**Automatic solar tracker sensor station: product brief**

**Who and why**
- Weather services, solar farms and universities order it from our catalogue.
- They need direct and diffuse sunlight measured together, every day, with nobody on site.

**What it must do**
- Find and follow the sun by itself, within 0.5°, from horizon to zenith and through at least 300° of azimuth.
- See the direct beam through a 5° field.
- Keep the level diffuse sensor out of direct sun all day.
- Turn at 6°/s in azimuth and 3°/s in elevation. Each axis gives 6 N·m rated and 7 N·m peak.
- Carry 10 kg, balanced, on two instrument mounts of 5 kg each.
- Hold its position when the supply is cut.

**Size and mass**
- All motion stays within a cylinder 650 mm across and 500 mm high.
- 8 kg at most, so that one person can lift it onto a mast.

**Site**
- Outdoors all year, −20 to 50 °C, IP66, storms of 40 m/s.
- Survives a 50 N knock on the sun shade and 100 N pressed down on the middle of the diffuse sensor's mount.
- Instruments unplug and drying agents change on the mast, with hand tools.

**Fits to**
- A flat mast plate with four clear holes for M10 on a 90 mm square, open from both sides.
- 12 V DC, 2 A at most, and RS-485, on one four-pole M8 cable.

**Business**
- 200 a year, mid-priced: cost matters, but less than good data.
- We are instrument makers with a small machine shop. There is no budget for injection moulds or press dies, and stations are built by hand in small batches.

**Design reasoning**

**1. What the sky and the knocks demand**

The tracker moves slowly, so strength comes from mishaps. Six newton-metres covers 10 kg carried 61 mm out of balance (6/98). A 40 m/s wind pushes a 94 mm ball with only 3 N. The hard cases are the 50 N knock on the shade, 100 N on the diffuse sensor's mount, and a drive that stalls against its stop.

**2. A fixed sensor in a moving shadow**

The diffuse sensor must stay level, so it turns in azimuth but doesn't tilt. A shadow band would need resetting through the seasons. A parallelogram could carry a small disc, but adds outdoor pivots. I choose one large ball on the tilting parts, with no joints of its own.

The detector lies 116 mm behind and 90.5 mm above the elevation axis. Seen along the beam, it wanders from 90.5 mm off that axis at the horizon to 147 mm at 52°. With the ball 120 mm off, the worst case needs a radius of 27 mm offset + 8.5 mm of diffuser + 1 mm for the sun's width, about 37 mm. The ball has 47 mm, which leaves 10 mm for pointing and trim.

It is hollow HDPE, 4 mm thick. Two 8 mm rods of 7075 carry a 5 mm steel stem. A 50 N knock bends the stem above the upper rod with 50 × 92 = 4,600 N·mm, or 375 MPa. That calls for 42CrMo4.

**3. Holding the sun with the power off**

Spur gears would need a brake. A single-start worm with a 3.6° lead angle locks itself, since even fresh grease (friction 0.10) gives a friction angle near 6°.

- A NEMA 17 stepper gives 0.25 N·m at speed. Directly on a 60:1 worm with old grease, at 25.4% efficiency, that is 3.8 N·m: too little.
- A 16-to-36-tooth belt raises the ratio to 135. Torque becomes 0.25 × 135 × 0.254 × 0.96 = 8.2 N·m.
- The belt also settles the packaging. A 49 mm worm carrier and a 40 mm motor in line need 89 mm, and the housing has 82 mm inside. The motor therefore lies beside the worm.
- A stall in fresh grease reaches about 15 N·m. The worm thrust is then 15/0.024 = 625 N, taken by one of two angular-contact 725 A bearings, whichever way it points.

Both axes use the same drive. Its carrier swings on a shoulder screw, and an eccentric bush sets the mesh by 0.22 mm each way. The throated bronze wheel is bought.

**4. Turning on the mast**

A fixed stainless spindle carries two 6004 bearings, 13.75 mm apart, inside a turning neck. With the ball at its highest, the knock tilts the neck with 50 N × 0.37 m = 18 N·m, or about 1,300 N on each bearing. That is well inside their static rating of about 5 kN.

The M10 bolts come up from below, because the housing would cover some of them at every azimuth. Two hardened pins stop the head at ±172°, outside the working ±170°.

**5. A housing that parts in the middle**

A folded box would need many sealed seams and added bearing seats. Two sand-cast A356 shells, split in the vertical middle plane, carry the elevation bearings in their side walls, and one pattern serves both. The top is a half-round of 46 mm radius about the elevation axis. The yoke's inner face stands at 51 mm and passes it. The seam's screws lie outside the sealing cord.

**6. Instruments that stay aligned**

A hub on each shaft end carries an instrument bracket with its own dowels and screws. The yoke's screws pass curved slots, so the ball can be trimmed without moving the instruments. The brackets, yoke and shelf are 5052 sheet.

The direct sensor has a 14 mm aperture about 162 mm ahead of its thermopile: 2 × atan(7/162) = 5°. A four-quadrant sun sensor corrects the position calculated from satellite time and place.

**7. Carrying the level sensor**

Bent 22 × 3 mm stainless straps need no tooling. At 100 N each leg takes 50 N. The upright's first screw row sees 50 × 71 = 3,550 N·mm on 24 mm³, or 148 MPa, against a yield of about 210 MPa.

**8. Leads through two moving joints**

A lead up the 70 mm spindle would twist through 340°. An eight-way slip ring takes supply, earth and RS-485 instead. The tilting instruments' leads hang in loops beside the left hub. All three instruments plug into M8 sockets in a service cover, and the controller slides out behind it.

**Making**

- Base and shells: sand cast, then milled at their seats.
- Neck, spindle, shaft, hubs, rods and instrument bodies: turned, some then milled. Bearing journals are ground.
- Worms: turned, case-hardened and ground.
- Worm carriers: milled.
- Yoke, brackets and straps: laser cut and bent. Flat plates are cut, then drilled, tapped or milled where needed.
- Ball: rotation moulded. Shield: spun.
- Ring driver and terminal box: printed in ASA.
- Bought: motors, wheels, belts, bearings, seals, slip ring, optics, thermopiles and connectors.

**Assembly and service**

1. Fit the elevation shaft and drive in the left shell, and set the mesh.
2. Build neck, spindle, deck, azimuth drive, base and controller as one unit.
3. Slide it into the left shell, lay the cord and close the right shell.
4. Add the frame, cover, hubs, brackets, yoke and ball.
5. Mount, plug in and align the instruments.

To reach the drives, take off the yoke, right hub and frame, then part the shells. Each drive comes off whole by its pivot and eccentric.

**Check against the brief**

- Range: met, ±170° and −5° to 92°.
- Pointing within 0.5°: to be tested. Gear play takes 0.06/24 rad = 0.14°. There is no encoder, so lost steps show only at the home switch or the sun sensor.
- Field of 5°: met.
- Diffuse sensor shaded: met by geometry from horizon to zenith. The price is lost sky: about (47/140)² = 11% of an even sky's light at the zenith and 3% at 52°. The readings need correcting, and an even-sky factor won't do: at 52° the ball hides the sky from about 5° above the sun to 18° below it, the direct sensor sees 2.5° round it, and the bright ring between reaches neither. That correction stays open until it is worked out and compared with a reference sensor behind a small disc.
- Torque: met, 8.2 N·m running and over 9 N·m at rest. Speed: to be tested; 6°/s asks only 135 rpm of the motor.
- Payload: met when balanced about the tilt axis. At 50 N the brackets' bends see about 18 and 38 MPa; 5052-H32 yields at about 160 MPa.
- Holding without power: met by the worms at rest; creep under long shaking in the wind is to be tested.
- Envelope: met, 574 mm across and 450 mm high over the ball's whole swing.
- Mass: 7.0 kg estimated, to be weighed.
- Shade knock: met, 375 MPa, or 435 MPa with the ball raised by 15 mm, in a stem that yields above about 650 MPa.
- 100 N on the mount: met at its middle, at about 0.8 of yield once the roughly 1 kg of sensor and shelf is added. The same load over one leg would bend it.
- Storm, temperature and IP66: to be tested.
- Supply: 1.55 A estimated with both drives working, to be tested.
- M10 pattern and M8 cable: met, by four M10 threads on a 90 mm square and a four-pole M8 socket.
- Service on the mast: met for instruments and drying agents. Work on the drives belongs on a bench.
- No injection moulds or press dies: met.
- Cost: not costed. The shop's hours for 200 a year aren't worked out either; both sums are due before release.

design.py (build123d, millimetres) builds the pieces and their assembly, and ends with product, the parts list, where each made piece names the folder of its shop programs. Its other words: bodies: what moves as one, the first standing still; joins: how the copies of a body hold; joints: a tree, each at 0 in the pose drawn; couples: gears, screws, belts and cables; cables: drawn only; order: each copy with the way it comes from, and how far; show: about six seconds of the product at work; stands: false if it is held, hung or bolted down; mounted: what a wall, door or bench holds; carries: the load of its use; yearly: how many are made in a year; spec: the ratings, loads, sizes and flows of such a product; drives: what moves each axis; tools: tool points with their payload. Part 1 of 4:

FILE: design.py
"""Two-axis sun tracker with pyrheliometer, sun sensor and a ball-shaded pyranometer."""

import math
from functools import cache

from build123d import *


# ---------------------------------------------------------------- axes
AXIS_Z = 143  # elevation axis above the stand
ELEVATION = 22.5
ELEVATION_RANGE = (-5, 92)
AZIMUTH_RANGE = (-170, 170)

# ---------------------------------------------------------------- shop standards
PITCH = {3: 0.5, 4: 0.7, 5: 0.8, 6: 1, 8: 1.25}  # ISO coarse threads
CLEAR = {3: 3.4, 4: 4.5, 5: 5.5, 6: 6.6, 8: 9}  # ISO 273 medium
SUNK = {3: 6.8, 4: 9}  # countersinks for ISO 10642
LEAD_IN = 0.5
EDGE = 0.3
SHEET = 2.5  # yoke and brackets
BEND_R = SHEET  # every bend's inner radius is its sheet's thickness
DRAFT = math.tan(math.radians(1.05))
CORD = 1.5  # O-rings and sealing cord
CORD_GROOVE = (2, 1.15)  # wide, deep
B_AZIMUTH = (20, 42, 12, 27)  # 6004: bore, outside, width, inner ring
B_ELEVATION = (15, 32, 9, 20.4)  # 6002
B_WORM = (5, 16, 5, 8.5)  # 725 A, angular contact, face to face; C0 620 N is 2.3 times the equivalent load of a stall
KEY = (4, 12, 2.5, 1.8)  # DIN 6885 A: wide, long, depth in shaft and in hub
STOP_PIN = 5  # hardened, ISO 8734; 340 MPa when a drive stalls on it
PRESS = 0.02  # dowel holes and the neck's bore are so much under size, and a dowel's slip fit so much over
GLAND_THREAD = (8, 1.25)  # the pyranometer's
PORT_THREAD = (12, 1.5)  # breather and antenna
SEAL_SEAT = (0.7, 2.2)  # a spigot's O-ring lies in its relief and runs in a plain mouth: over the thread, deep
INSTRUMENT_LEAD, HARNESS = 2.5, 6  # an instrument's lead, and the bundle inside the head
CLIP_BAND, CLIP_REACH = (10, 1.2), {INSTRUMENT_LEAD: 8, HARNESS: 5.5}  # P-clips: wide, thick; from the lead's side to the screw

# ---------------------------------------------------------------- base and azimuth bearing
BASE_SIDE, BASE_T, BASE_CORNER, BASE_ROUND = 114, 11, 6, 1
FOOT_PITCH, FOOT_SEAT, FOOT_MOUTH = 90, (15.5, 1.5), 11
FOOT_THREAD = (10, 1.5)  # four M10 come up through the stand's plate, at any azimuth
SOCKET_Z, SOCKET_X, SOCKET_BOSS, SOCKET_SEAT = 7.5, 55, (36, 22, 16), (32, 20)  # boss: wide, long, high; seat: wide, high
SUPPLY_FLANGE, SUPPLY_PITCH, SUPPLY_TAPPED = (27, 13, 2.5), 20, 7  # the supply socket goes straight in and is held by two M3
SUPPLY_TAIL, SUPPLY_HOLE = (9, 9), (9.5, 16)  # across, long
DUCT_D, DUCT_Z, SUPPLY_D = 5, 5.4, 3
WELL_D, WELL_Z = 19, 2.5
BASE_RING = 21  # O-ring in the spindle's underside
SPINDLE_Z, SPINDLE_FLANGE, SPINDLE_FLANGE_TOP = 9.5, 42, 19
SPINDLE_FIT, SPINDLE_PCD, SPINDLE_SEAT = SPINDLE_FLANGE + 0.04, 32, (8, 4.5)
SPINDLE_TAPPED = 6.1  # blind, for the flange's top lies inside the seal
SPINDLE_TOP, SPINDLE_THREAD, NUT = 78, (14, 1), (19, 4)
SHAFT_BORE = 8  # cable way of the spindle
SLIP_RING, SLIP_SEAT, SLIP_Z = (12.5, 17), 12.6, 43  # a capsule, bedded against a shoulder in the spindle
SLIP_STUB, SLIP_PLAY = (5, 5, 2), 0.3  # its rotor: across, long, to the flat; it floats in the driver
DRIVER_TUBE, DRIVER_Z, DRIVER_ARM = (7.2, 4.2), (44, 81.7), (8, 2.2)  # outside and bore; foot and top; wide and thick
PILLAR_AT, PILLAR_H = (-29.5, -12.5), 30  # holds the driver's arm to an ear of the deck
STOP_R, STOP_Z, STOP_DEEP = 36, 21, 6.5  # azimuth stop
BASE_PIN_Z, BASE_PIN_L = 4, 18  # ends under the heads of the neck's screws
ACCESS_D = 12.5  # for a socket on the neck's screws
EARTH_AT, EARTH_SEAT = (47, 27), (12, FOOT_SEAT[1])  # M5 earth bolt on a bare seat
NECK_D, NECK_Z = 64, 12.5
NECK_FLANGE, NECK_FLANGE_T, NECK_SPIGOT, NECK_PILOT = 88, 5.5, 60, 45
NECK_FLATS = (NECK_D + 1, 80.5)  # of the flange; the azimuth drive's screws pass it
NECK_SCREWS = [(x, y) for x in (-15, 15) for y in (-36, 36)]  # hexagon heads, which a spanner reaches over the base
NECK_SEAL = (SPINDLE_FLANGE, 52, 4)
NECK_RING_Z = 33.5
DECK_Z, DECK_T, DECK_W, DECK_Y = 43, 5, 62, (-55, 73)
DECK_TOP = DECK_Z + DECK_T
DECK_BORE, DECK_EAR, DECK_CLIP = NECK_PILOT + 0.03, (14, 14), (28, 8.5)  # one ear carries the harness
DECK_SCREWS = [(26.5 * math.cos(math.radians(a)), 26.5 * math.sin(math.radians(a))) for a in (35, 145, 215, 325)]
CLIP_NECK = (44.5, 1.75, 1.85, 5.9, 4.1)  # DIN 472 42: groove, thick, slot, lug, back
UPPER_BEARING_Z = DECK_TOP - B_AZIMUTH[2]
LOWER_BEARING_Z = UPPER_BEARING_Z - CLIP_NECK[1] - B_AZIMUTH[2]
SHOULDER_D = 26  # bears on the inner ring of a 6004
PRELOAD_SHIMS = (28, CLIP_NECK[1], 20.06)  # DIN 988 rings between the inner rings, chosen 0.05 under the circlip, so that the nut clamps solid; one piece

# ---------------------------------------------------------------- shells: z runs out from the seam, y up from the elevation axis
HALF_DEPTH, HALF_WIDTH, UNDERSIDE_Z = 46, 81, 31
BEVEL = (14, 10)  # round the side face: wide, deep
WALL, FLOOR, CAST_R = 5, 6, 3
FLOOR_Y = UNDERSIDE_Z - AXIS_Z
CHANNEL_R, LUG, CHANNEL_WALL = 8, 8, 4
CHANNELS = [(0, 45.5), (45.5, -56), (-45.5, -56), (45, -111.5), (-45, -111.5)]
SHELL_SCREWS = [(0, 41.3), (41.3, -56), (-41.3, -56), (42, -108.5), (-42, -108.5)]
SHELL_DOWELS, DOWEL, DOWEL_DEEP = [(42.5, -51), (-42.5, -51)], (3, 8), 5
BOSS_D, BOSS_Z, BOSS_BORE, SEAT_Z = 41, 60.5, 26, 63
CLIP_SHELL = (33.7, 1.2, 1.3, 5.4, 3.2)  # DIN 472 32
CLIP_SHAFT = (14.3, 1, 1.1, 3.6, 2.2)  # DIN 471 15
CLIP_Z = SEAT_Z + B_ELEVATION[2]
SHAFT_SEAL = (15, 32, 7)
PAD_D, PAD_Z, PAD_STOCK, PAD_FACE = 13, 69, 1.5, 16
WALL_STOP_R, WALL_STOP_DEEP = 29, 7
STOP_GAP = 1 + 2 * math.degrees(math.asin(STOP_PIN / 2 / WALL_STOP_R))  # a degree beyond the range
WALL_STOPS = [(WALL_STOP_R * math.cos(a), -WALL_STOP_R * math.sin(a)) for a in map(math.radians, (ELEVATION_RANGE[0] - STOP_GAP, ELEVATION_RANGE[1] + STOP_GAP))]
HATCH, HATCH_Y, HATCH_LAND = (57, 36, 8.5), -82, 3  # in the left side; the controller's plugs stand in it, and the controller passes it
COVER, COVER_T, COVER_PITCH, COVER_TAPPED = (68, 60, 4), 4, (54, 52), 7
COVER_SCREWS = [(x * COVER_PITCH[0] / 2, HATCH_Y + y * COVER_PITCH[1] / 2) for y in (1, -1) for x in (1, -1)]
PORT_PITCH, PORT_Y, PLUG_L = 18, 11, 30  # M8 sockets in the cover, each with another number of poles
PORTS = {name: (k * PORT_PITCH, PORT_Y) for name, k in (("Diffuse", 1), ("Direct", 0), ("Sun", -1))}
SOCKET_THREAD = (10, 0.75)
BREATHER_AT, SMA_AT = (-10, -9), (18, -3)  # in the cover
SMA_THREAD, SMA_HOLE, SMA_L, SMA_NUT = (6.35, 0.706), 6.5, 12, (8, 2)  # the antenna's SMA bulkhead jack, 1/4-36 UNS
SMA_PLUG, PIGTAIL = (4.5, 18), 1.13  # its plug: screwed on, long; its lead to the controller

# ---------------------------------------------------------------- drive unit, the same on both axes: x along the worm, y from wheel to worm, z along the wheel's axis
MODULE, TEETH, PRESSURE_ANGLE, BACKLASH = 0.8, 60, 20, 0.03  # worm and wheel each give so much backlash
WORM_PITCH_D, WORM_HALF, WORM_NECK = 12.8, 9, 8
LEAD = math.pi * MODULE
WHEEL_PITCH_D, THROAT_R = MODULE * TEETH, WORM_PITCH_D / 2 - MODULE
WHEEL_D, WORM_D, WORM_ROOT = WHEEL_PITCH_D + 2.75 * MODULE, WORM_PITCH_D + 2 * MODULE, WORM_PITCH_D - 2.5 * MODULE
WORM_GAP = LEAD / 2 + BACKLASH - 2.5 * MODULE * math.tan(math.radians(PRESSURE_ANGLE))  # at the root
CENTRES = (WHEEL_PITCH_D + WORM_PITCH_D) / 2
WHEEL_FACE, WHEEL_HUB, WHEEL_TOP, WHEEL_BORE = 8, 34, 10, 15
WHEEL_SET_Z, WHEEL_SETS = 7, [((1, 0, 0), WHEEL_BORE / 2 - KEY[2] + KEY[0]), ((0, 1, 0), WHEEL_BORE / 2)]  # set screws on the key and square to it: way, radius of the tip
KEY_ANGLE = ELEVATION - 90
VANE_T, VANE_R, VANE_PCD, VANE_TAPPED = 2, 24.8, 26, 7
VANE_SCREWS = [(VANE_PCD / 2 * math.cos(math.radians(a)), VANE_PCD / 2 * math.sin(math.radians(a))) for a in (135, 270)]
MOUNT = -14  # the carrier's foot
CARRIER_X, CARRIER_Y, CARRIER_TOP, CARRIER_FLOOR = (-27, 22), (20.5, 52), 11, -5.5
CHEEK, NOTCH_Y, NOTCH_R, WORM_WAY = 15.5, 24, 3.2, 11
# The carrier swings on a shoulder screw, and an eccentric bush in its slot sets the mesh by 0.22 each way. The two bear the tooth force; drawn out from behind, they free the drive.
FIXING_Y = 44.5
PIVOT_AT, ECCENTRIC_AT = (-21, FIXING_Y), (12.5, FIXING_Y)
PIVOT_D, PIVOT_IN, PIVOT_THREAD, PIVOT_HEAD = 5, 3, (4, 8), (9, 4)
ECCENTRIC_D, THROW, ECCENTRIC_BORE, ECCENTRIC_HEAD = 8, 0.35, 4.8, (12, 2)
NOSE_D, NOSE_IN, NOSE_SLOT, SET_PLAY, STEP_GAP = 7, 2.5, 8.4, 0.03, 0.3
PIVOT_SEAL, ECCENTRIC_SEAL, MESH_SEAL = (9, 1, 5.7), (14, 1, 8.7), (11, 1.5, 4.3)  # where they pass the shell's wall: outside, thick, bore
MESH_WALLS = (DECK_T, HALF_WIDTH - PAD_Z + ECCENTRIC_SEAL[1])  # from the carrier's foot to the heads
END_T, END_HOLE = 3, 11
WORM_SHIM = (10, 0.2, 5.06)  # DIN 988, behind one inner ring, chosen for a light preload
END_SCREWS = [(CENTRES + 7.5, 8), (CENTRES - 7.5, -8)]  # y, z
SWITCH_Y, SWITCH_Z, SWITCH_PITCH, SWITCH_EAR, BEAM_X = 13.5, WHEEL_TOP + VANE_T / 2, 19, 3, -19
SWITCH_SCREWS = [(SWITCH_Y, SWITCH_Z + s * SWITCH_PITCH / 2) for s in (-1, 1)]
END_OUTLINE = [(9.5, -4), (19, -13), (43, -13), (43, 12), (17.2, 12), (17.2, 24), (9.5, 24)]
VANE_ANGLE = math.degrees(math.atan2(SWITCH_Y, BEAM_X)) - KEY_ANGLE
MOTOR_SIDE, MOTOR_L, MOTOR_PITCH, MOTOR_PILOT, MOTOR_SHAFT, SHAFT_FLAT = 42.3, 40, 31, 22, 20, 2  # NEMA 17
PLATE_T, PLATE_FOOT, PLATE_SCREWS, TENSION_HOLE = 4, (41.5, 52, -4), [(48, -0.5), (48, 7)], 4.2
MOTOR_X = CHEEK - PLATE_T
BELT_PITCH, BELT_TEETH, BELT_W, BELT_X, BELT_CENTRES = 2, 63, 6, 27, 36.44  # GT2
WORM_TEETH, MOTOR_TEETH = 36, 16
PULLEY_HUB, PULLEY_BOSS = 6, {WORM_TEETH: 16, MOTOR_TEETH: 13}
MOTOR_Y = CENTRES + 9
MOTOR_Z = math.sqrt(BELT_CENTRES**2 - (MOTOR_Y - CENTRES) ** 2)
MOTOR_SCREWS = [(MOTOR_Y + y * MOTOR_PITCH / 2, MOTOR_Z + z * MOTOR_PITCH / 2) for y in (-1, 1) for z in (-1, 1)]
WORM_END, WORM_FLAT = 37.5, 7
AZIMUTH_WHEEL_Z, ELEVATION_WHEEL_Y = DECK_TOP - MOUNT, PAD_Z + MOUNT

# ---------------------------------------------------------------- controller
BOARD_T, STANDOFF = 1.6, 5
BOARD_Z = DECK_TOP + STANDOFF
BOARD_W, BOARD_Y, POST_X, POST_Y = 55, (15, 74), 23, 23.5
BOARD_POSTS, BOARD_SCREWS = [(x, POST_Y) for x in (-POST_X, POST_X)], [(x, 69.5) for x in (-23.5, 23.5)]  # the far end slides under two posts' heads
BOARD_HOLE, POST = 3.2, (6, 3, 1.8, 1.2)  # post: body and head, neck, length of the neck and of the head
BOARD_SIDE = [(POST_X - 3.5, BOARD_Y[0]), *[(POST_X + x, POST_Y + y) for x, y in ((-3.5, -1), (-BOARD_HOLE / 2, -1), (-BOARD_HOLE / 2, 2), (BOARD_HOLE / 2, 2), (BOARD_HOLE / 2, -1))],
              (BOARD_W / 2, POST_Y - 1), (BOARD_W / 2, BOARD_Y[1])]
BOARD_OUTLINE = [*BOARD_SIDE, *[(-x, y) for x, y in BOARD_SIDE[::-1]]]
PLUG_ROWS = (70.5, 62)  # both in the hatch: the cover's leads in front, the head's behind
PLUGS = {**{name: (x, PLUG_ROWS[0]) for name, x in (("antenna", -16.7), ("diffuse", -9.4), ("direct", -0.3), ("sun", 11.8))},
         **{name: (x, PLUG_ROWS[1]) for name, x in (("elevation home", -22.2), ("azimuth home", -13.1), ("supply", -2), ("elevation motor", 10.1), ("azimuth motor", 21.2))}}

# ---------------------------------------------------------------- tilting parts: x toward the sun, y along the elevation axis, z across
SHAFT_D, HUB_BORE, HUB_Y, HUB_D = 20, 14, 82, 50
HUB_PCD, HUB_PIN_DEEP = 40, 8
HUB_KEY = (5, 10, 3, 2.3)  # DIN 6885 B: wide, long, depth in shaft and in hub; 107 MPa on the hub in a stall
ARM_Y, YOKE_X, YOKE_HALF, ARM_END, ARM_HALF = 95, 51, 28.5, -25, 21  # inner faces
WEB_Y, YOKE_PLAY = ARM_Y - SHEET, 0.15  # the yoke's arms stand off the brackets by two coats of powder
YOKE_Y = ARM_Y + YOKE_PLAY + SHEET
HUB_T, SHAFT_END = WEB_Y - HUB_Y, ARM_Y - 0.5
TRIM_ARC = 22
LEAD_SLOT, SUN_CLIP = 11, (40, 133)  # the sun sensor's gland and lead lift out of the slot
HUB_ANGLES = (45, 135, 225, 315)
HUB_SCREWS = [(HUB_PCD / 2 * math.cos(math.radians(a)), HUB_PCD / 2 * math.sin(math.radians(a))) for a in HUB_ANGLES]
BRACKET_PCD = 25  # each bracket has two dowels and two screws of its own, under the yoke's arm
BRACKET_DOWELS, BRACKET_SCREWS = ([(BRACKET_PCD / 2 * math.cos(math.radians(a)), BRACKET_PCD / 2 * math.sin(math.radians(a))) for a in HUB_ANGLES[k::2]] for k in (0, 1))
DOWEL_SLOT = 3.8  # a bracket's second dowel stands in a slot that points at the first
NOTCH = (52, 7)  # in the yoke, behind the upper rod: wide, floor
ROD_PLATE, ROD_PLATE_T, ROD_POST = (116, 48), 6, (14, 63)
ROD_PLATE_SCREWS = [(y, z) for y in (-50, 50) for z in (-19, 19)]
ROD_D, ROD_PITCH, ROD_END = 8, 48, 241
ROD_X = YOKE_X + SHEET + ROD_PLATE_T
ROD_SEAT, ROD_TIGHT, ROD_SPIGOT, ROD_PIN = 7.5, 0.04, 5.8, (2.5, 16, 0.5)  # pressed in and cross-pinned; pin: across, long, wall
BRACKET_CLIP, PLATE_CLIPS, ARM_CLIP = (36, -135), [(y, -9) for y in (-40, 40)], (41, -19)  # screws of the clips that take the pyrheliometer's lead round the yoke
STEM_X, STEM_D, STEM_FOOT = 230.5, 5, -45
BALL_D, BALL_Z = 94, 120
BALL_WALL, BALL_HOLE, BALL_FLAT = 4, 12.1, 42.5
BALL_FLANGE, BALL_SPIGOT, BALL_TAPPED = (30, 2.5), (12, 14), 12
BALL_PCD, BALL_SCREW, BALL_PILOT, BALL_CLEAR = 22, (2.9, 9.5), 2.2, 3.2  # three tapping screws
STEM_TOP, STEM_THREAD = 85, 12  # M5
SEAT = 34  # top of both brackets
WEB_TOP, BRACKET_FRONT = SEAT - SHEET - BEND_R, 48
TUBE_BRACKET_Y, TUBE_BRACKET_REAR = 145, -47
TUBE_WEB = [(TUBE_BRACKET_REAR, WEB_TOP), (TUBE_BRACKET_REAR, 11), (-41, -2), (-23, -20), (25, -20), (BRACKET_FRONT, 5), (BRACKET_FRONT, WEB_TOP)]
SENSOR_BRACKET_Y, SENSOR_BRACKET_REAR, SENSOR_BRACKET_NOSE = 152, 12, 56
NOSE_Y = WEB_Y + 2 * SHEET + BEND_R  # clear of the bend
SENSOR_WEB = [(SENSOR_BRACKET_REAR, WEB_TOP), (SENSOR_BRACKET_REAR, 22), (-17, 20), (-22, 14), (-22, -20), (25, -20), (BRACKET_FRONT, 5), (BRACKET_FRONT, WEB_TOP)]

# ---------------------------------------------------------------- pyrheliometer: z toward the sun, x away from its bracket
TUBE_Y, TUBE_HIGH = -129, 27
TUBE_D, TUBE_REAR_D, TUBE_ENDS = 45, 42, (-89, 81)
TUBE_BORE, TUBE_THREAD, SPIGOT, THREAD_DEEP = 35, (36, 1), 7, 8
COLLAR_D, COLLAR_T, COLLAR_FOOT, COLLARS = 56, 6, 30, (-45, 40)
COLLAR_PITCH, COLLAR_PLAY, SIGHT = 22, 0.3, 1.5
HOOD_D, HOOD_END = 47, 104
APERTURE, WINDOW = 14, (24, 2)  # the window lies flush in the hood's face, so that rain runs off however the hood is screwed home
DRYER_D, DRYER_L, DRYER_GROOVES, FLUTE = 39, 13, 48, (4, 0.3)  # the knurl as flutes (cutter, depth)
CAPSULE = (22, 14)
BAFFLE_L, BAFFLE_BORE, BAFFLE_T, STACK_D = 45, 31, 1.5, 34.8
HOLDER_Z = TUBE_ENDS[0] + SPIGOT
HOLDER_L = TUBE_ENDS[1] - SPIGOT - 3 * BAFFLE_L - HOLDER_Z
THERMOPILE, WIRE_WAY = (16, 6), 8
AIR_WAY, AIR_WAY_R, AIR_WAY_DEEP = 3, 10.5, 15  # past each thermopile, from the optics to the drying capsule
BOX_Z, BOX_W, BOX_HIGH, BOX_LAND = (-87, -65), 18, 31, 19.4
BOX_SEAT, BOX_WALL, BOX_SCREW_Z, OUTLET_Z, OUTLET_D = 3, 2, -69.5, -78, 5
OUTLET_SEAT, OUTLET_WAY = 2, 3  # an O-ring lies round the lead in the outlet, squeezed by a sixth: depth of its seat, hole behind it
BOX_KEEPER = (9, 3.2)  # a slotted boss in the box keeps it there: across, slot
LEAD_BEND = 3 * INSTRUMENT_LEAD  # behind the O-ring the lead turns once, and leaves the box toward the housing
BEND_X = OUTLET_SEAT - CORD - TUBE_REAR_D / 2
NIPPLE, NIPPLE_Z = (3, 10), -77

# ---------------------------------------------------------------- sun sensor: z toward the sun from its rear face, x away from its bracket
SENSOR_X, SENSOR_Y, SENSOR_HIGH = 35, 122, 30
FLANGE_D, BACK_T, LUG_R, LUG_W = 58, 15, 34, 10
BARREL_D, BARREL_END, FLANGE_END, CONE_END = 52, 75, 25, 28.5
SENSOR_THREAD, BACK_POCKET, BACK_FLOOR = (44, 1), 26, 9
SUN_GLAND, SUN_GLAND_AT, SUN_GLAND_TAPPED = (6, 5, 8, 10), (-28.5, 0, 10), 7  # M6, on a flat under the flange: thread, its length, across flats, high
CELL_Z, CELL_BOARD_D, CELL_SCREWS = BACK_T + SPIGOT, 41, [(0, -16.5), (0, 16.5)]
PINHOLE_Z, BARREL_BORE, SENSOR_WINDOW = 44, 40, (44, 2)
CELL_AT, PINHOLE = (4.6, 2.6), 10.5
TRIM_SCREWS, LOCK_SCREWS = [(-7, 0), (-19, 7.5), (-19, -7.5)], [(0, 0), (-22, 14), (-22, -14)]  # three pull the sensor against three that push
TRIM_GAP, TRIM_SEAT, TRIM_TAPPED = 1.5, (6, 6.5), 6.3
CRADLE_T, CRADLE_W, CRADLE_PITCH, CRADLE_TOES = 12, 52, 40, (4, 10, 33.5)  # toes: thick, wide, to their tips
CRADLE_SIDE = [(-SENSOR_HIGH, CRADLE_W / 2), (-23, CRADLE_W / 2), (-18, 14), (-9, 14), (-7, 5), (4.5, 5)]
CRADLE_ROUND, CRADLE_COVE, CUTTER_R = 3, 5.3, 3.2
CRADLE_X = SENSOR_X - TRIM_GAP - CRADLE_T

# ---------------------------------------------------------------- frame: middle lines of the straps
STRAP_W, STRAP_T, STRAP_Y, STRAP_PITCH = 22, 3, 60, 11
SHELF_Z, SHELF_T, SHELF_X, SHELF_W = 165, 3, (-181, -46), 140
UPRIGHT_X, LOW_Z, HIGH_Z = -114, UNDERSIDE_Z - 1.5 * STRAP_T, SHELF_Z - SHELF_T - STRAP_T / 2
UPRIGHT_LINE = [(-38, LOW_Z), (UPRIGHT_X, LOW_Z), (UPRIGHT_X, HIGH_Z), (-139, HIGH_Z)]
LOWER_LINE = [(-53, LOW_Z + STRAP_T), (-76, LOW_Z + STRAP_T), (UPRIGHT_X + STRAP_T, 69), (UPRIGHT_X + STRAP_T, 104)]
UPPER_LINE = [(UPRIGHT_X - STRAP_T, 107), (UPRIGHT_X - STRAP_T, 125), (-155, HIGH_Z), (-175, HIGH_Z)]
FOOT_SCREW_X, KNEE_SCREW_X, LOWER_SCREW_Z, UPPER_SCREW_Z, SHELF_SCREW_X = -45, -64.5, 97, 114.5, (-126, -165.5)
FRAME_FOOT, FRAME_BOLTS = [(-50, 10), (-44, 10), (-36, 15), (29, 15)], (-22, 22)  # half its outline; under the housing
SHELF_HOLE = 16  # passes the pyranometer's plug
ANTENNA_AT, ANTENNA_EAR, SHELF_CLIPS = (-125, 108), 32, [(-66, 58), (-92, 56)]  # the antenna looks up from an ear behind the shield

# ---------------------------------------------------------------- pyranometer: z up from the underside of its base
PYRANO_X, PYRANO_Z = -116, 167
DISC_D, DISC_T, DISC_R = 128, 6, 52
LEVEL_ANGLES, BOLT_ANGLES, VIAL_ANGLE = (30, 150, 270), (174, 354), 225
BODY_D, BODY_TOP = 65, 62
CHAMBER, BODY_RING, BODY_PCD, BODY_WELL = (46, 40), 47, 57.5, 11
SHIELD_D, SHIELD_T, SHIELD_FLAT, SHIELD_R, SHIELD_HOLE, PEEP = 165, 1.5, 33, 105, 37, 13.5
SKIRT_R, SKIRT_ANGLE, SKIRT_L = 3, 75, 1.5
CAP_D, CAP_T, RING_D, DIFFUSER = 67, 3, 27.5, (21.5, 3)
CAP_BORE = 18
CUP_D, CUP_H, CUP_MOUTH, VIAL = 18, 10, 1, (13, 5)
CUP_FLOOR = 3
THUMB_HEAD, THUMB_L, BOLT_HEAD = (20, 3), 12, (14, 5)
# The two fixing bolts stand tight on the shelf by their shoulders. A spring under each head holds the base on its levelling screws with 70 N, and leaves it a degree each way.
BOLT_SHOULDER, BOLT_THREAD, BOLT_LIFT, BOLT_HOLE = 10, (6, 14), 1, 10.5
SPRING_SEAT, HOLD_SPRING, BOLT_WASHER, BOLT_NUT = (14.5, 3.5), (13.6, 10.6), (12, 1.6, 6.4), (10, 5.2, 7)
CARTRIDGE_THREAD, CARTRIDGE_SEAT, CARTRIDGE_AT = (16, 1.5), 22, (0, 30.5, 18)  # drying cartridge in the body's far side

STANDING = (Align.CENTER, Align.CENTER, Align.MIN)
UP, DOWN, FORE, AFT, PORT, STARBOARD = (0, 0, 1), (0, 0, -1), (1, 0, 0), (-1, 0, 0), (0, 1, 0), (0, -1, 0)


def polar(r, angle):
    return r * math.cos(math.radians(angle)), r * math.sin(math.radians(angle))


def along(point, z, x=None):
    """A place whose z axis points along z."""
    return Plane(origin=point, z_dir=z, x_dir=x).location


# ================================================================ features
def corners(points):
    """A line of (diameter, z), with a corner broken where a third number gives the chamfer."""
    line = []
    for k, (d, z, *broken) in enumerate(points):
        for other in (points[k - 1], points[(k + 1) % len(points)]) if broken else ():
            run = math.hypot((other[0] - d) / 2, other[1] - z)
            line.append((d + (other[0] - d) * broken[0] / run, z + (other[1] - z) * broken[0] / run))
        if not broken:
            line.append((d, z))
    return line


def half_section(points):
    with BuildSketch(Plane.XZ) as section:
        with BuildLine():
            Polyline(*[(d / 2, z) for d, z in corners(points)], close=True)
        make_face()
    return section.sketch


def outline(points, radius=0):
    with BuildSketch() as shape:
        with BuildLine():
            Polyline(*points, close=True)
        make_face()
        if radius:
            fillet(shape.vertices(), radius)
    return shape.sketch


def ring_line(bore, outside, low, high, broken=EDGE):
    return [(bore, low, broken), (outside, low, broken), (outside, high, broken), (bore, high, broken)]


def drill_point(d):
    return d / 2 / math.tan(math.radians(59))


class DrilledHole(BasePartObject):
    """A blind hole with the drill's point."""

    def __init__(self, d, depth):
        with BuildPart() as hole:
            revolve(half_section([(0, 1), (d, 1), (d, -depth), (0, -depth - drill_point(d))]), Axis.Z)
        super().__init__(hole.part, mode=Mode.SUBTRACT)


class TappedHole(BasePartObject):
    """A blind thread, drilled two pitches deeper than it is tapped."""

    def __init__(self, d, depth, pitch=None, drilled=None):
        pitch = pitch or PITCH[d]
        core, drilled = d - pitch, drilled or depth + 2 * pitch
        with BuildPart() as hole:
            revolve(half_section([(0, 1), (d, 1), (d, -depth), (core, -depth), (core, -drilled), (0, -drilled - drill_point(core))]), Axis.Z)
        super().__init__(hole.part, mode=Mode.SUBTRACT)


def spigot_line(thread, root, way):
    """A threaded spigot that stands out from z = root, with its relief."""
    d, pitch = thread
    return [(d - 1.6 * pitch, root), (d - 1.6 * pitch, root + way * CORD_GROOVE[0]), (d, root + way * CORD_GROOVE[0]), (d, root + way * SPIGOT, 0.7)]


def mouth_line(thread, face, way):
    """The socket of such a spigot, from z = face inward: the O-ring's seat, then the thread."""
    d, seat = thread[0], face + way * SEAL_SEAT[1]
    return [(d + SEAL_SEAT[0], face, EDGE), (d + SEAL_SEAT[0], seat), (d, seat), (d, face + way * THREAD_DEEP)]


# ================================================================ base and azimuth bearing
def base_casting():
    wide, long, high = SOCKET_BOSS
    with BuildPart() as casting:
        with BuildSketch():
            RectangleRounded(BASE_SIDE, BASE_SIDE, BASE_CORNER)
        extrude(amount=BASE_T, taper=1.5)
        fillet(casting.edges().group_by(Axis.Z)[-1], BASE_ROUND)
        with BuildSketch(Plane.XY.offset(1)):
            with Locations((BASE_SIDE / 2 - long / 2 - 0.1, 0)):
                RectangleRounded(long, wide, 2)
        extrude(amount=high - 1, taper=1.5)
    return casting.part


SUPPLY_SCREWS = [(SOCKET_X, s * SUPPLY_PITCH / 2, SOCKET_Z) for s in (-1, 1)]
DUCT_X = SOCKET_X - SUPPLY_HOLE[1] + 2


def make_base():
    with BuildPart() as base:
        add(base_casting())
        with Locations((0, 0, BASE_T)):
            with GridLocations(FOOT_PITCH, FOOT_PITCH, 2, 2):
                CounterBoreHole(FOOT_THREAD[0] / 2, FOOT_SEAT[0] / 2, FOOT_SEAT[1])
                with Locations((0, 0, -FOOT_SEAT[1])):
                    CounterSinkHole(FOOT_THREAD[0] / 2, FOOT_MOUTH / 2, counter_sink_angle=90)
            with Locations((0, -STOP_R)):
                DrilledHole(STOP_PIN - PRESS, BASE_T - BASE_PIN_Z + 0.5)
            with Locations(*NECK_SCREWS):
                Hole(ACCESS_D / 2)
            with Locations(EARTH_AT):
                CounterBoreHole(5 / 2, EARTH_SEAT[0] / 2, EARTH_SEAT[1])
        revolve(half_section([(0, WELL_Z), (WELL_D, WELL_Z), (WELL_D, SPINDLE_Z), (SPINDLE_FIT, SPINDLE_Z), (SPINDLE_FIT, BASE_T - EDGE), (SPINDLE_FIT + 2 * EDGE, BASE_T), (0, BASE_T)]), Axis.Z, mode=Mode.SUBTRACT)
        with Locations(*[along((*polar(SPINDLE_PCD / 2, a), 0), DOWN) for a in HUB_ANGLES]):
            CounterBoreHole(CLEAR[4] / 2, SPINDLE_SEAT[0] / 2, SPINDLE_SEAT[1])
        with BuildSketch(Plane.YZ.offset(SOCKET_X)):
            with Locations((0, SOCKET_Z)):
                SlotOverall(*SOCKET_SEAT)
        extrude(amount=3, mode=Mode.SUBTRACT)
        with Locations(along((SOCKET_X, 0, SOCKET_Z), FORE)):
            DrilledHole(*SUPPLY_HOLE)
        with Locations(*[along(spot, FORE) for spot in SUPPLY_SCREWS]):
            TappedHole(3, SUPPLY_TAPPED)
        with Locations(along((DUCT_X, 0, DUCT_Z), FORE)):
            DrilledHole(DUCT_D, DUCT_X + 0.5 - WELL_D / 2)
    return base.part


WHEEL_SEAT_TOP = AZIMUTH_WHEEL_Z + WHEEL_TOP + VANE_T
RELIEF_D, RELIEF_Z, RELIEF_W = SPINDLE_THREAD[0] - 1.6 * SPINDLE_THREAD[1], WHEEL_SEAT_TOP - VANE_T / 2, 1.5
SPINDLE_LINE = [(d, z - SPINDLE_Z, *c) for d, z, *c in [
    (SLIP_SEAT, SPINDLE_Z + CORD_GROOVE[1], 1), (BASE_RING + 2 * CORD, SPINDLE_Z + CORD_GROOVE[1]), (BASE_RING + 2 * CORD, SPINDLE_Z),
    (SPINDLE_FLANGE, SPINDLE_Z, LEAD_IN), (SPINDLE_FLANGE, SPINDLE_FLANGE_TOP, 1), (SHOULDER_D, SPINDLE_FLANGE_TOP), (SHOULDER_D, LOWER_BEARING_Z),
    (B_AZIMUTH[0], LOWER_BEARING_Z), (B_AZIMUTH[0], DECK_TOP - 0.5, LEAD_IN), (WHEEL_BORE - 0.02, DECK_TOP - 0.5), (WHEEL_BORE - 0.02, RELIEF_Z),
    (RELIEF_D, RELIEF_Z), (RELIEF_D, RELIEF_Z + RELIEF_W), (SPINDLE_THREAD[0], RELIEF_Z + RELIEF_W), (SPINDLE_THREAD[0], SPINDLE_TOP + 1, 0.7), (SHAFT_BORE, SPINDLE_TOP + 1, LEAD_IN), (SHAFT_BORE, SLIP_Z), (SLIP_SEAT, SLIP_Z)]]
KEY_Z = (WHEEL_TOP - WHEEL_FACE / 2) / 2  # middle of the wheel's bore
SPINDLE_SCREWS = [polar(SPINDLE_PCD / 2, a - KEY_ANGLE) for a in HUB_ANGLES]


def keyseat(z):
    with BuildSketch(Plane.YZ.offset(WHEEL_BORE / 2 - KEY[2])) as seat:
        with Locations((0, z)):
            SlotOverall(KEY[1] + 0.2, KEY[0], rotation=90)
    return seat.sketch


def make_spindle():
    with BuildPart() as spindle:
        revolve(half_section(SPINDLE_LINE), Axis.Z)
        extrude(keyseat(AZIMUTH_WHEEL_Z + KEY_Z - SPINDLE_Z), KEY[0], mode=Mode.SUBTRACT)
        with Locations(*[along((x, y, 0), DOWN) for x, y in SPINDLE_SCREWS]):
            TappedHole(4, SPINDLE_TAPPED)
    return spindle.part


NECK_FIT, NECK_GROOVE_D, NECK_BORE = NECK_SPIGOT - 0.1, NECK_SPIGOT - 2 * CORD_GROOVE[1], B_AZIMUTH[1] - PRESS
NECK_LINE = [(d, z - NECK_Z, *c) for d, z, *c in [
    (NECK_SEAL[1], NECK_Z, LEAD_IN), (NECK_D, NECK_Z, LEAD_IN), (NECK_D, UNDERSIDE_Z - NECK_FLANGE_T), (NECK_FLANGE, UNDERSIDE_Z - NECK_FLANGE_T, EDGE), (NECK_FLANGE, UNDERSIDE_Z, EDGE),
    (NECK_FIT, UNDERSIDE_Z), (NECK_FIT, NECK_RING_Z), (NECK_GROOVE_D, NECK_RING_Z), (NECK_GROOVE_D, NECK_RING_Z + CORD_GROOVE[0]), (NECK_FIT, NECK_RING_Z + CORD_GROOVE[0]),
    (NECK_FIT, DECK_Z, LEAD_IN), (NECK_PILOT, DECK_Z), (NECK_PILOT, DECK_TOP, EDGE), (NECK_BORE, DECK_TOP, LEAD_IN),
    (NECK_BORE, UPPER_BEARING_Z), (CLIP_NECK[0], UPPER_BEARING_Z), (CLIP_NECK[0], UPPER_BEARING_Z - CLIP_NECK[2]), (NECK_BORE, UPPER_BEARING_Z - CLIP_NECK[2]),
    (NECK_BORE, SPINDLE_FLANGE_TOP + 1.5, LEAD_IN), (NECK_PILOT, SPINDLE_FLANGE_TOP + 1.5), (NECK_PILOT, NECK_Z + LEAD_IN + NECK_SEAL[2]), (NECK_SEAL[1], NECK_Z + LEAD_IN + NECK_SEAL[2])]]


def make_neck():
    with BuildPart() as neck:
        revolve(half_section(NECK_LINE), Axis.Z)
        Box(*NECK_FLATS, 2 * NECK_FLANGE, mode=Mode.INTERSECT)
        with Locations(*NECK_SCREWS):
            Hole(CLEAR[4] / 2)
        with Locations(*[(x, y, DECK_Z - NECK_Z) for x, y in DECK_SCREWS]):
            TappedHole(3, 6.5)
        with Locations(along((0, NECK_D / 2, STOP_Z - NECK_Z), PORT)):
            DrilledHole(STOP_PIN - PRESS, STOP_DEEP + 0.5)
    return neck.part


def sunk_hole(d, through):
    with BuildPart() as hole:
        revolve(half_section([(0, 0), (SUNK[d], 0), (CLEAR[d], (CLEAR[d] - SUNK[d]) / 2), (CLEAR[d], -through - 0.1), (0, -through - 0.1)]), Axis.Z)
    return hole.part


DECK_PIVOT, DECK_ECCENTRIC = ((-x, -y) for x, y in (PIVOT_AT, ECCENTRIC_AT))
DECK_PILLARS = [*BOARD_POSTS, *BOARD_SCREWS, PILLAR_AT]


def make_deck():
    with BuildPart() as deck:
        with BuildSketch():
            with Locations((0, sum(DECK_Y) / 2)):
                RectangleRounded(DECK_W, DECK_Y[1] - DECK_Y[0], 4)
            with Locations((DECK_W / 2, DECK_CLIP[1]), (-DECK_W / 2, PILLAR_AT[1])):
                RectangleRounded(*DECK_EAR, 2)
            Circle(DECK_BORE / 2, mode=Mode.SUBTRACT)
        extrude(amount=DECK_T)
        for spots, d in ((DECK_SCREWS, CLEAR[3]), ([DECK_PIVOT], PIVOT_D + PRESS), ([DECK_ECCENTRIC], ECCENTRIC_D), (DECK_PILLARS, 3), ([DECK_CLIP], 4)):
            with Locations(*spots):
                Hole(d / 2)
    return deck.part


def stub_outline(play=0.0):
    d, _, flat = SLIP_STUB
    with BuildSketch() as stub:
        Circle((d + play) / 2)
        with Locations((flat + play / 2, 0)):
            Rectangle(d, d, align=(Align.MIN, Align.CENTER), mode=Mode.SUBTRACT)
    return stub.sketch


def make_ring_driver():
    """Turns the slip ring's rotor with the head, and sheathes its lead up the spindle, so that the lead neither twists nor rubs."""
    (d, bore), (wide, thick), high = DRIVER_TUBE, DRIVER_ARM, DRIVER_Z[1] - DRIVER_Z[0]
    pad = DRIVER_Z[1] - DECK_TOP - PILLAR_H
    with BuildPart() as driver:
        Cylinder(d / 2, high, align=STANDING)
        with BuildSketch(Plane.XY.offset(high)):
            SlotCenterPoint([v / 2 for v in PILLAR_AT], PILLAR_AT, wide)
        extrude(amount=-thick)
        with Locations((*PILLAR_AT, high - pad)):
            Cylinder(wide / 2 - LEAD_IN, pad, align=STANDING)
            Hole(CLEAR[3] / 2)
        with Locations((0, 0, high)):
            CounterSinkHole(bore / 2, bore / 2 + LEAD_IN, counter_sink_angle=90)
        extrude(stub_outline(SLIP_PLAY), SLIP_STUB[1], dir=UP, mode=Mode.SUBTRACT)
    return driver.part


AZIMUTH_SPACER_LINE = ring_line(WHEEL_BORE + 0.1, SHOULDER_D, 0, AZIMUTH_WHEEL_Z - WHEEL_FACE / 2 - DECK_TOP)
ELEVATION_SPACER_LINE = ring_line(WHEEL_BORE + 0.1, SHAFT_D, 0, SEAT_Z - ELEVATION_WHEEL_Y - WHEEL_FACE / 2)  # faced to suit, until the circlip goes in


def make_azimuth_spacer():
    with BuildPart() as spacer:
        revolve(half_section(AZIMUTH_SPACER_LINE), Axis.Z)
    return spacer.part


def make_elevation_spacer():
    with BuildPart() as spacer:
        revolve(half_section(ELEVATION_SPACER_LINE), Axis.Z)
    return spacer.part


# ================================================================ shells
def arch(half, floor):
    with BuildSketch() as shape:
        with BuildLine():
            Polyline((half, 0), (half, floor), (-half, floor), (-half, 0))
            ThreePointArc((-half, 0), (0, half), (half, 0))
        make_face()
    return shape.sketch


def room_section(z, grow=0.0):
    """The inside of a shell at z from the seam, or a line that runs beside it in the wall."""
    half = HALF_DEPTH - WALL - z * DRAFT + grow
    with BuildSketch() as shape:
        add(arch(half, FLOOR_Y + FLOOR + z * DRAFT - grow))
        with Locations(*CHANNELS):
            Circle(CHANNEL_R + CHANNEL_WALL + z * DRAFT - grow, mode=Mode.SUBTRACT)
        fillet([v for v in shape.vertices() if abs(v.Y) > 0.01], CAST_R + grow)
    return shape.sketch


PIVOT_PAD, ECCENTRIC_PAD = ((x, -y) for x, y in (PIVOT_AT, ECCENTRIC_AT))
PADS, CARRIER_PADS = [PIVOT_PAD, ECCENTRIC_PAD, *WALL_STOPS], [PIVOT_PAD, ECCENTRIC_PAD, WALL_STOPS[1]]
KNEE_Z, ROOM_Z = HALF_WIDTH - BEVEL[0], HALF_WIDTH - WALL


def shell_room(start=-1.0):
    """The core: the inside of a shell from z = start, less the bearing's boss and the pads."""
    half = HALF_DEPTH - KNEE_Z * DRAFT - WALL
    with BuildPart() as room:
        loft([Pos(0, 0, z) * room_section(z, grow) for z, grow in ((start, 0), (ROOM_Z - 2, 0), (ROOM_Z, -2))], ruled=True)
        loft([Pos(0, 0, z) * arch(h, 2 * FLOOR_Y) for z, h in ((start - 1, 2 * HALF_DEPTH), (KNEE_Z - 9, half + 5), (ROOM_Z + 1, half - 8.6))], ruled=True, mode=Mode.INTERSECT)
        revolve(half_section([(0, BOSS_Z), (BOSS_D, BOSS_Z), (BOSS_D + 1, ROOM_Z - CAST_R), (BOSS_D + 1 + 2 * CAST_R, ROOM_Z), (0, ROOM_Z)]), Axis.Z, mode=Mode.SUBTRACT)
        with Locations(*[(x, y, PAD_Z - PAD_STOCK) for x, y in PADS], *[(0.75 * x, 0.75 * y, PAD_Z + 0.5) for x, y in WALL_STOPS], *[(x, y, PAD_Z + 1) for x, y in COVER_SCREWS[:2]]):
            Cone(PAD_D / 2, PAD_D / 2 + 1.5, ROOM_Z - PAD_Z + PAD_STOCK + 1, align=STANDING, mode=Mode.SUBTRACT)
    return room.part


def shell_form(stock=0.0):
    """The outside. One pattern serves both shells; its stock lies on the seam, the side face, the underside and the screws' seats."""
    half = lambda z: HALF_DEPTH - z * DRAFT
    floor = lambda z: FLOOR_Y - stock - (HALF_WIDTH + stock - z) * DRAFT * bool(stock)
    rows = ((-stock, half(-stock)), (KNEE_Z, half(KNEE_Z)), (HALF_WIDTH + stock, half(KNEE_Z) - BEVEL[1] * (1 + stock / BEVEL[0])))
    with BuildPart() as form:
        loft([Pos(0, 0, z) * arch(h, floor(z)) for z, h in rows], ruled=True)
        with Locations(*[(x, y, LUG + stock) for x, y in CHANNELS]):
            Cone(CHANNEL_R + stock * DRAFT, CHANNEL_R + (HALF_WIDTH + stock) * DRAFT, HALF_WIDTH, align=STANDING, mode=Mode.SUBTRACT)
    return form.part


def shell_bore(shoulder):
    """The left bearing is located. The right one floats in a plain bore, so that its shell pulls off over it and lays the drives open."""
    d = B_ELEVATION[1]
    foot = [(BOSS_BORE, BOSS_Z - 1), (BOSS_BORE, SEAT_Z), (d, SEAT_Z)] if shoulder else [(d, BOSS_Z - 1)]
    return half_section([(0, BOSS_Z - 1), *foot, (d, HALF_WIDTH - LEAD_IN), (d + 2 * LEAD_IN, HALF_WIDTH), (0, HALF_WIDTH)])


def hatch_outline(grow=0.0):
    wide, high, radius = HATCH
    with BuildSketch(Plane.XY.offset(HALF_WIDTH)) as shape:
        with Locations((0, HATCH_Y)):
            RectangleRounded(wide + 2 * grow, high + 2 * grow, radius + grow)
    return shape.sketch


FLOOR_SCREWS = [*[(x, y) for x, y in NECK_SCREWS if y > 0], *[(x, STRAP_Y) for x in FRAME_BOLTS]]


@cache
def shell_common():
    with BuildPart() as shell:
        add(shell_form())
        add(shell_room(), mode=Mode.SUBTRACT)
        with Locations(along((0, FLOOR_Y, 0), STARBOARD)):
            Hole(NECK_SPIGOT / 2, FLOOR + 2)
        with Locations(*[along((x, FLOOR_Y, z), STARBOARD) for x, z in FLOOR_SCREWS]):
            Hole(4 / 2, FLOOR + 3)
    return shell.part


def make_left_shell():
    with BuildPart() as shell:
        add(shell_common())
        revolve(shell_bore(True), Axis.Z, mode=Mode.SUBTRACT)
        with Locations((0, 0, CLIP_Z)):
            Cylinder(CLIP_SHELL[0] / 2, CLIP_SHELL[2], align=STANDING, mode=Mode.SUBTRACT)
        with BuildSketch():  # groove of the sealing cord
            add(room_section(0, (WALL + CORD_GROOVE[0]) / 2))
            add(room_section(0, (WALL - CORD_GROOVE[0]) / 2), mode=Mode.SUBTRACT)
        extrude(amount=CORD_GROOVE[1], mode=Mode.SUBTRACT)
        with Locations(*[(x, y, PAD_Z) for x, y in CARRIER_PADS]):
            Cylinder(PAD_FACE / 2, PAD_STOCK + 0.1, align=(Align.CENTER, Align.CENTER, Align.MAX), mode=Mode.SUBTRACT)
        with Locations(*[along((x, y, 0), DOWN) for x, y in SHELL_DOWELS]):
            DrilledHole(DOWEL[0] - PRESS, DOWEL_DEEP)
        with Locations(*SHELL_SCREWS):
            Hole(4 / 2, LUG + 1)
        with Locations((0, 0, HALF_WIDTH)):
            for spot, d in ((PIVOT_PAD, PIVOT_D + PRESS), (ECCENTRIC_PAD, ECCENTRIC_D)):
                with Locations(spot):
                    Hole(d / 2, HALF_WIDTH - PAD_Z + 1)
            with Locations(*WALL_STOPS):
                DrilledHole(STOP_PIN - PRESS, WALL_STOP_DEEP + 0.5)
            with Locations(*COVER_SCREWS):
                TappedHole(3, COVER_TAPPED)
        extrude(hatch_outline(), -WALL - 1, mode=Mode.SUBTRACT)
        extrude(hatch_outline(HATCH_LAND + CORD_GROOVE[0] / 2) - hatch_outline(HATCH_LAND - CORD_GROOVE[0] / 2), -CORD_GROOVE[1], mode=Mode.SUBTRACT)
    return shell.part


def make_right_shell():
    with BuildPart() as shell:
        add(shell_common())
        revolve(shell_bore(False), Axis.Z, mode=Mode.SUBTRACT)
        with Locations(*[along((x, y, 0), DOWN) for x, y in SHELL_DOWELS]):
            DrilledHole(DOWEL[0] + PRESS, DOWEL_DEEP)
        with Locations(*SHELL_SCREWS):
            Hole(CLEAR[4] / 2, LUG + 1)
    return shell.part


def cord_along(path):
    with BuildPart() as cord:
        with BuildSketch(Plane(path @ 0, z_dir=path % 0)):
            Circle(CORD / 2)
        sweep(path=path)
    return cord.part


def make_cord():
    """Both ends butt against the neck's O-ring."""
    floor, *arch_edges = room_section(0, WALL / 2).edges().sort_by(lambda edge: edge.center().Y)
    ends = [Edge.make_line(end, (math.copysign(NECK_SPIGOT / 2, end.X), end.Y)) for end in (floor @ 0, floor @ 1)]
    return cord_along(Wire(arch_edges + ends))


def make_cover_ring():
    return cord_along(hatch_outline(HATCH_LAND).wire())

COVER_THREADS = [*[(spot, SOCKET_THREAD) for spot in PORTS.values()], (BREATHER_AT, PORT_THREAD)]


def make_cover():
    with BuildPart() as cover:
        with BuildSketch():
            RectangleRounded(*COVER)
            with GridLocations(*COVER_PITCH, 2, 2):
                Circle(CLEAR[3] / 2, mode=Mode.SUBTRACT)
        extrude(amount=COVER_T)
        for spot, thread in COVER_THREADS:
            with Locations(spot):
                Hole(thread[0] / 2)
        with Locations(SMA_AT):
            Hole(SMA_HOLE / 2)
    return cover.part


# ================================================================ drive unit
def wheel_flank(y, z, side):
    """The point of a tooth's flank that meets the worm's thread y from the worm's axis, in the wheel's plane z."""
    r, rho, rise, lean = WHEEL_PITCH_D / 2, math.hypot(y, z), LEAD / 2 / math.pi, math.tan(math.radians(PRESSURE_ANGLE))
    x = side * (LEAD / 4 + BACKLASH / 2 - (rho - WORM_PITCH_D / 2) * lean) + rise * math.atan2(z, y)
    meet = (y - WORM_PITCH_D / 2) / (side * lean * y / rho + rise * z / rho**2)
    return (*polar(math.hypot(meet, CENTRES - y), math.degrees(math.atan2(meet, CENTRES - y) - (meet - x) / r)), z)


def wheel_gap(z):
    """The room between two teeth in the plane z."""
    root, tip = math.sqrt((WORM_D / 2 + MODULE / 2) ** 2 - z**2), THROAT_R - 0.2 - (z / 9) ** 2
    left, right = ([wheel_flank(y, z, side) for y in (root, (root + tip) / 2, tip)] for side in (1, -1))
    with BuildLine() as gap:
        ThreePointArc(*left)
        Line(left[2], right[2])
        ThreePointArc(*right[::-1])
        Line(right[0], left[0])
    return Face(gap.wire())


WHEEL_LINE = [(WHEEL_BORE, -WHEEL_FACE / 2, LEAD_IN), (WHEEL_D, -WHEEL_FACE / 2), (WHEEL_D, WHEEL_FACE / 2), (WHEEL_HUB, WHEEL_FACE / 2), (WHEEL_HUB, WHEEL_TOP, EDGE), (WHEEL_BORE, WHEEL_TOP, LEAD_IN)]


def make_wheel():
    """Throated, so that each tooth meets the worm along a line: 350 MPa at the rated torque."""
    with BuildPart() as gap:
        loft([wheel_gap(k * (WHEEL_FACE + 0.4) / 4) for k in range(-2, 3)])
    with BuildPart() as wheel:
        revolve(half_section(WHEEL_LINE), Axis.Z)
        Torus(CENTRES, THROAT_R, mode=Mode.SUBTRACT)
        with PolarLocations(0, TEETH, 180 / TEETH):
            add(gap.part, mode=Mode.SUBTRACT)
        Box(WHEEL_BORE / 2 + KEY[3], KEY[0], 4 * WHEEL_TOP, align=(Align.MIN, Align.CENTER, Align.CENTER), mode=Mode.SUBTRACT)
        with Locations(*[along((x * WHEEL_HUB / 2, y * WHEEL_HUB / 2, WHEEL_SET_Z), (x, y, 0)) for (x, y, _), _ in WHEEL_SETS]):
            Hole(4 / 2, WHEEL_HUB / 2 - 3)
        with Locations(*[(x, y, WHEEL_TOP) for x, y in VANE_SCREWS]):
            TappedHole(3, VANE_TAPPED)
    return wheel.part


def make_vane():
    """A half disc: the switch tells on which side of home its axis stands."""
    with BuildPart() as vane:
        with BuildSketch():
            Rectangle(2 * VANE_R, VANE_R, VANE_ANGLE, align=(Align.CENTER, Align.MIN))
            Circle(VANE_R, mode=Mode.INTERSECT)
            Circle(WHEEL_HUB / 2 + 1)
            Circle((WHEEL_BORE + 0.3) / 2, mode=Mode.SUBTRACT)
            Rectangle(WHEEL_BORE / 2 + KEY[3], KEY[0] + 0.5, align=(Align.MIN, Align.CENTER), mode=Mode.SUBTRACT)
        extrude(amount=VANE_T)
        with Locations(*[(x, y, VANE_T) for x, y in VANE_SCREWS]):
            add(sunk_hole(3, VANE_T), mode=Mode.SUBTRACT)
    return vane.part


WORM_SEATS = (CARRIER_X[0] + B_WORM[2] + WORM_SHIM[1], CHEEK)  # the shoulders
WORM_LINE = [(0, CARRIER_X[0]), (B_WORM[0], CARRIER_X[0], EDGE), (B_WORM[0], WORM_SEATS[0]), (WORM_NECK, WORM_SEATS[0]), (WORM_NECK, -WORM_HALF), (WORM_D, -WORM_HALF, 1.8),
             (WORM_D, WORM_HALF, 1.8), (WORM_NECK, WORM_HALF), (WORM_NECK, WORM_SEATS[1]), (B_WORM[0], WORM_SEATS[1]), (B_WORM[0], WORM_END, EDGE), (0, WORM_END)]


def make_worm():
    deep = (WORM_D - WORM_ROOT) / 2 + 0.2
    mouth = WORM_GAP / 2 + deep * math.tan(math.radians(PRESSURE_ANGLE))
    with BuildPart() as turn:
        with BuildLine() as helix:
            Helix(LEAD, LEAD, WORM_PITCH_D / 2)
        with BuildSketch(Plane.XZ):
            add(outline([(WORM_ROOT / 2, -WORM_GAP / 2), (WORM_ROOT / 2 + deep, -mouth), (WORM_ROOT / 2 + deep, mouth), (WORM_ROOT / 2, WORM_GAP / 2)]))
        sweep(path=helix.wire(), is_frenet=True)
    with BuildPart() as worm:
        revolve(half_section(WORM_LINE), Axis.Z)
        for k in range(-4, 4):
            add(turn.part.moved(Pos(0, 0, k * LEAD)), mode=Mode.SUBTRACT)
        with Locations((SHAFT_FLAT, 0, WORM_END - WORM_FLAT)):
            Box(B_WORM[0], B_WORM[0], WORM_FLAT, align=(Align.MIN, Align.CENTER, Align.MIN), mode=Mode.SUBTRACT)
    return worm.part


def carrier_outline():
    (x0, x1), (y0, y1) = CARRIER_X, CARRIER_Y
    with BuildSketch() as shape:
        add(outline([(x0, y0), (-CHEEK, y0), (-CHEEK, NOTCH_Y), (CHEEK, NOTCH_Y), (CHEEK, y0), (x1, y0), (x1, y1), (x0, y1)]))
        fillet([v for v in shape.vertices() if v.Y == NOTCH_Y], NOTCH_R)
    return shape.sketch


def nose_slot():
    with BuildSketch(Plane.XY.offset(MOUNT)) as slot:
        with Locations(ECCENTRIC_AT):
            SlotOverall(NOSE_SLOT, NOSE_D)
    return slot.sketch


PIVOT_SEAT, PIVOT_TAPPED = PIVOT_IN + 1, PIVOT_IN + PIVOT_THREAD[1] + 1.5  # the head clamps before the shoulder seats


def make_carrier():
    d, seat = B_WORM[1], CHEEK + B_WORM[2]
    with BuildPart() as carrier:
        extrude(Pos(0, 0, MOUNT) * carrier_outline(), CARRIER_TOP - MOUNT, dir=(0, 0, 1))
        with Locations((0, 0, CARRIER_FLOOR)):
            Box(2 * CHEEK, 4 * CARRIER_Y[1], -2 * MOUNT, align=STANDING, mode=Mode.SUBTRACT)
        with BuildPart(mode=Mode.PRIVATE) as bore:
            revolve(half_section([(0, CARRIER_X[0]), (d + 2 * EDGE, CARRIER_X[0]), (d, CARRIER_X[0] + EDGE), (d, seat), (WORM_WAY, seat), (WORM_WAY, CARRIER_X[1]), (0, CARRIER_X[1])]), Axis.Z)
        with Locations(along((0, CENTRES, 0), FORE)):
            add(bore.part, mode=Mode.SUBTRACT)
        with Locations(*[along((CARRIER_X[0], y, z), AFT) for y, z in END_SCREWS]):
            TappedHole(3, 7)
        with Locations(*[along((CARRIER_X[1], y, z), FORE) for y, z in PLATE_SCREWS]):
            Hole(TENSION_HOLE / 2, CARRIER_X[1] - CHEEK + 1)
        with Locations(along((*PIVOT_AT, MOUNT), DOWN)):
            TappedHole(PIVOT_THREAD[0], PIVOT_TAPPED)
            Hole((PIVOT_D + PRESS) / 2, PIVOT_SEAT)
        extrude(nose_slot(), NOSE_IN + STEP_GAP, mode=Mode.SUBTRACT)
        with Locations(ECCENTRIC_AT):
            Hole(4 / 2)
    return carrier.part


def hexagon(flats):
    with BuildSketch() as shape:
        RegularPolygon(flats / 2, 6, major_radius=False)
    return shape.sketch


def nose_outline():
    with BuildSketch() as nose:
        with Locations((THROW, 0)):
            Circle((NOSE_D - SET_PLAY) / 2)
    return nose.sketch


def eccentric_line(wall):
    """As turned; z = 0 lies under the head."""
    (flats, high), shank, end = ECCENTRIC_HEAD, ECCENTRIC_D - SET_PLAY, -wall - NOSE_IN
    return [(ECCENTRIC_BORE, end), (shank, end, LEAD_IN), (shank, 0), (flats + 1.5, 0), (flats + 1.5, high), (ECCENTRIC_BORE, high)]


def eccentric(wall):
    with BuildPart() as bush:
        revolve(half_section(eccentric_line(wall)), Axis.Z)
        extrude(hexagon(ECCENTRIC_HEAD[0]), 2 * wall, both=True, mode=Mode.INTERSECT)
        with BuildSketch(Plane.XY.offset(STEP_GAP - wall)):
            Circle(ECCENTRIC_D)
            add(nose_outline(), mode=Mode.SUBTRACT)
        extrude(amount=-wall, mode=Mode.SUBTRACT)
    return bush.part


def make_azimuth_eccentric():
    return eccentric(MESH_WALLS[0])


def make_elevation_eccentric():
    return eccentric(MESH_WALLS[1])


def make_end_plate():
    with BuildPart() as plate:
        with BuildSketch():
            add(outline(END_OUTLINE, 1.5))
            with Locations((CENTRES, 0)):
                Circle(END_HOLE / 2, mode=Mode.SUBTRACT)
            with Locations(*END_SCREWS, (SWITCH_Y, SWITCH_Z)):
                Circle(CLEAR[3] / 2, mode=Mode.SUBTRACT)
        extrude(amount=END_T)
        with Locations(*SWITCH_SCREWS):
            Hole(3 / 2)
    return plate.part


def make_motor_plate():
    half, (y0, y1, z0) = MOTOR_SIDE / 2, PLATE_FOOT
    low = MOTOR_Z - half
    with BuildPart() as plate:
        with BuildSketch():
            add(outline([(y0, z0), (y1, z0), (y1, low - 6), (MOTOR_Y + half, low), (MOTOR_Y + half, MOTOR_Z + half), (MOTOR_Y - half, MOTOR_Z + half), (MOTOR_Y - half, low), (y0 - 6, low), (y0, low - 6)], 2))
            with Locations((MOTOR_Y, MOTOR_Z)):
                Circle((MOTOR_PILOT + 0.3) / 2, mode=Mode.SUBTRACT)
        extrude(amount=PLATE_T)
        with Locations(*MOTOR_SCREWS):
            Hole(CLEAR[3] / 2)
        with Locations(*PLATE_SCREWS):
            Hole(3 / 2)
    return plate.part


def make_controller():
    with BuildPart() as board:
        extrude(outline(BOARD_OUTLINE), BOARD_T, dir=(0, 0, 1))
        with Locations(*BOARD_SCREWS):
            Hole(BOARD_HOLE / 2)
    return board.part


# ================================================================ elevation shaft, yoke and shade
SHAFT_SHOULDER = ELEVATION_WHEEL_Y - WHEEL_TOP - VANE_T
HUB_FIT, JOURNAL = HUB_BORE - 0.03, B_ELEVATION[0]


def shaft_end(way, shoulder):
    return [(d, way * z, *c) for d, z, *c in [
        (SHAFT_D, shoulder), (JOURNAL, shoulder), (JOURNAL, CLIP_Z), (CLIP_SHAFT[0], CLIP_Z), (CLIP_SHAFT[0], CLIP_Z + CLIP_SHAFT[2]), (JOURNAL, CLIP_Z + CLIP_SHAFT[2]),
        (JOURNAL, HUB_Y, EDGE), (HUB_FIT, HUB_Y), (HUB_FIT, SHAFT_END, LEAD_IN), (0, SHAFT_END)]]


SHAFT_LINE = [*shaft_end(-1, SEAT_Z)[::-1], *shaft_end(1, SHAFT_SHOULDER)]
HUB_KEY_X, HUB_KEY_Y = HUB_BORE / 2 - HUB_KEY[2], HUB_Y + (HUB_T - HUB_KEY[1]) / 2  # the key's underside and inner end


def make_shaft():
    with BuildPart() as shaft:
        revolve(half_section(SHAFT_LINE), Axis.Z)
        extrude(keyseat(ELEVATION_WHEEL_Y - KEY_Z), KEY[0], mode=Mode.SUBTRACT)
        with BuildSketch(Plane.YZ.offset(HUB_KEY_X)):
            for way in (-1, 1):
                SlotCenterPoint((0, way * SHAFT_END), (0, way * HUB_KEY_Y), HUB_KEY[0])
        extrude(amount=HUB_KEY[0], mode=Mode.SUBTRACT)
    return shaft.part
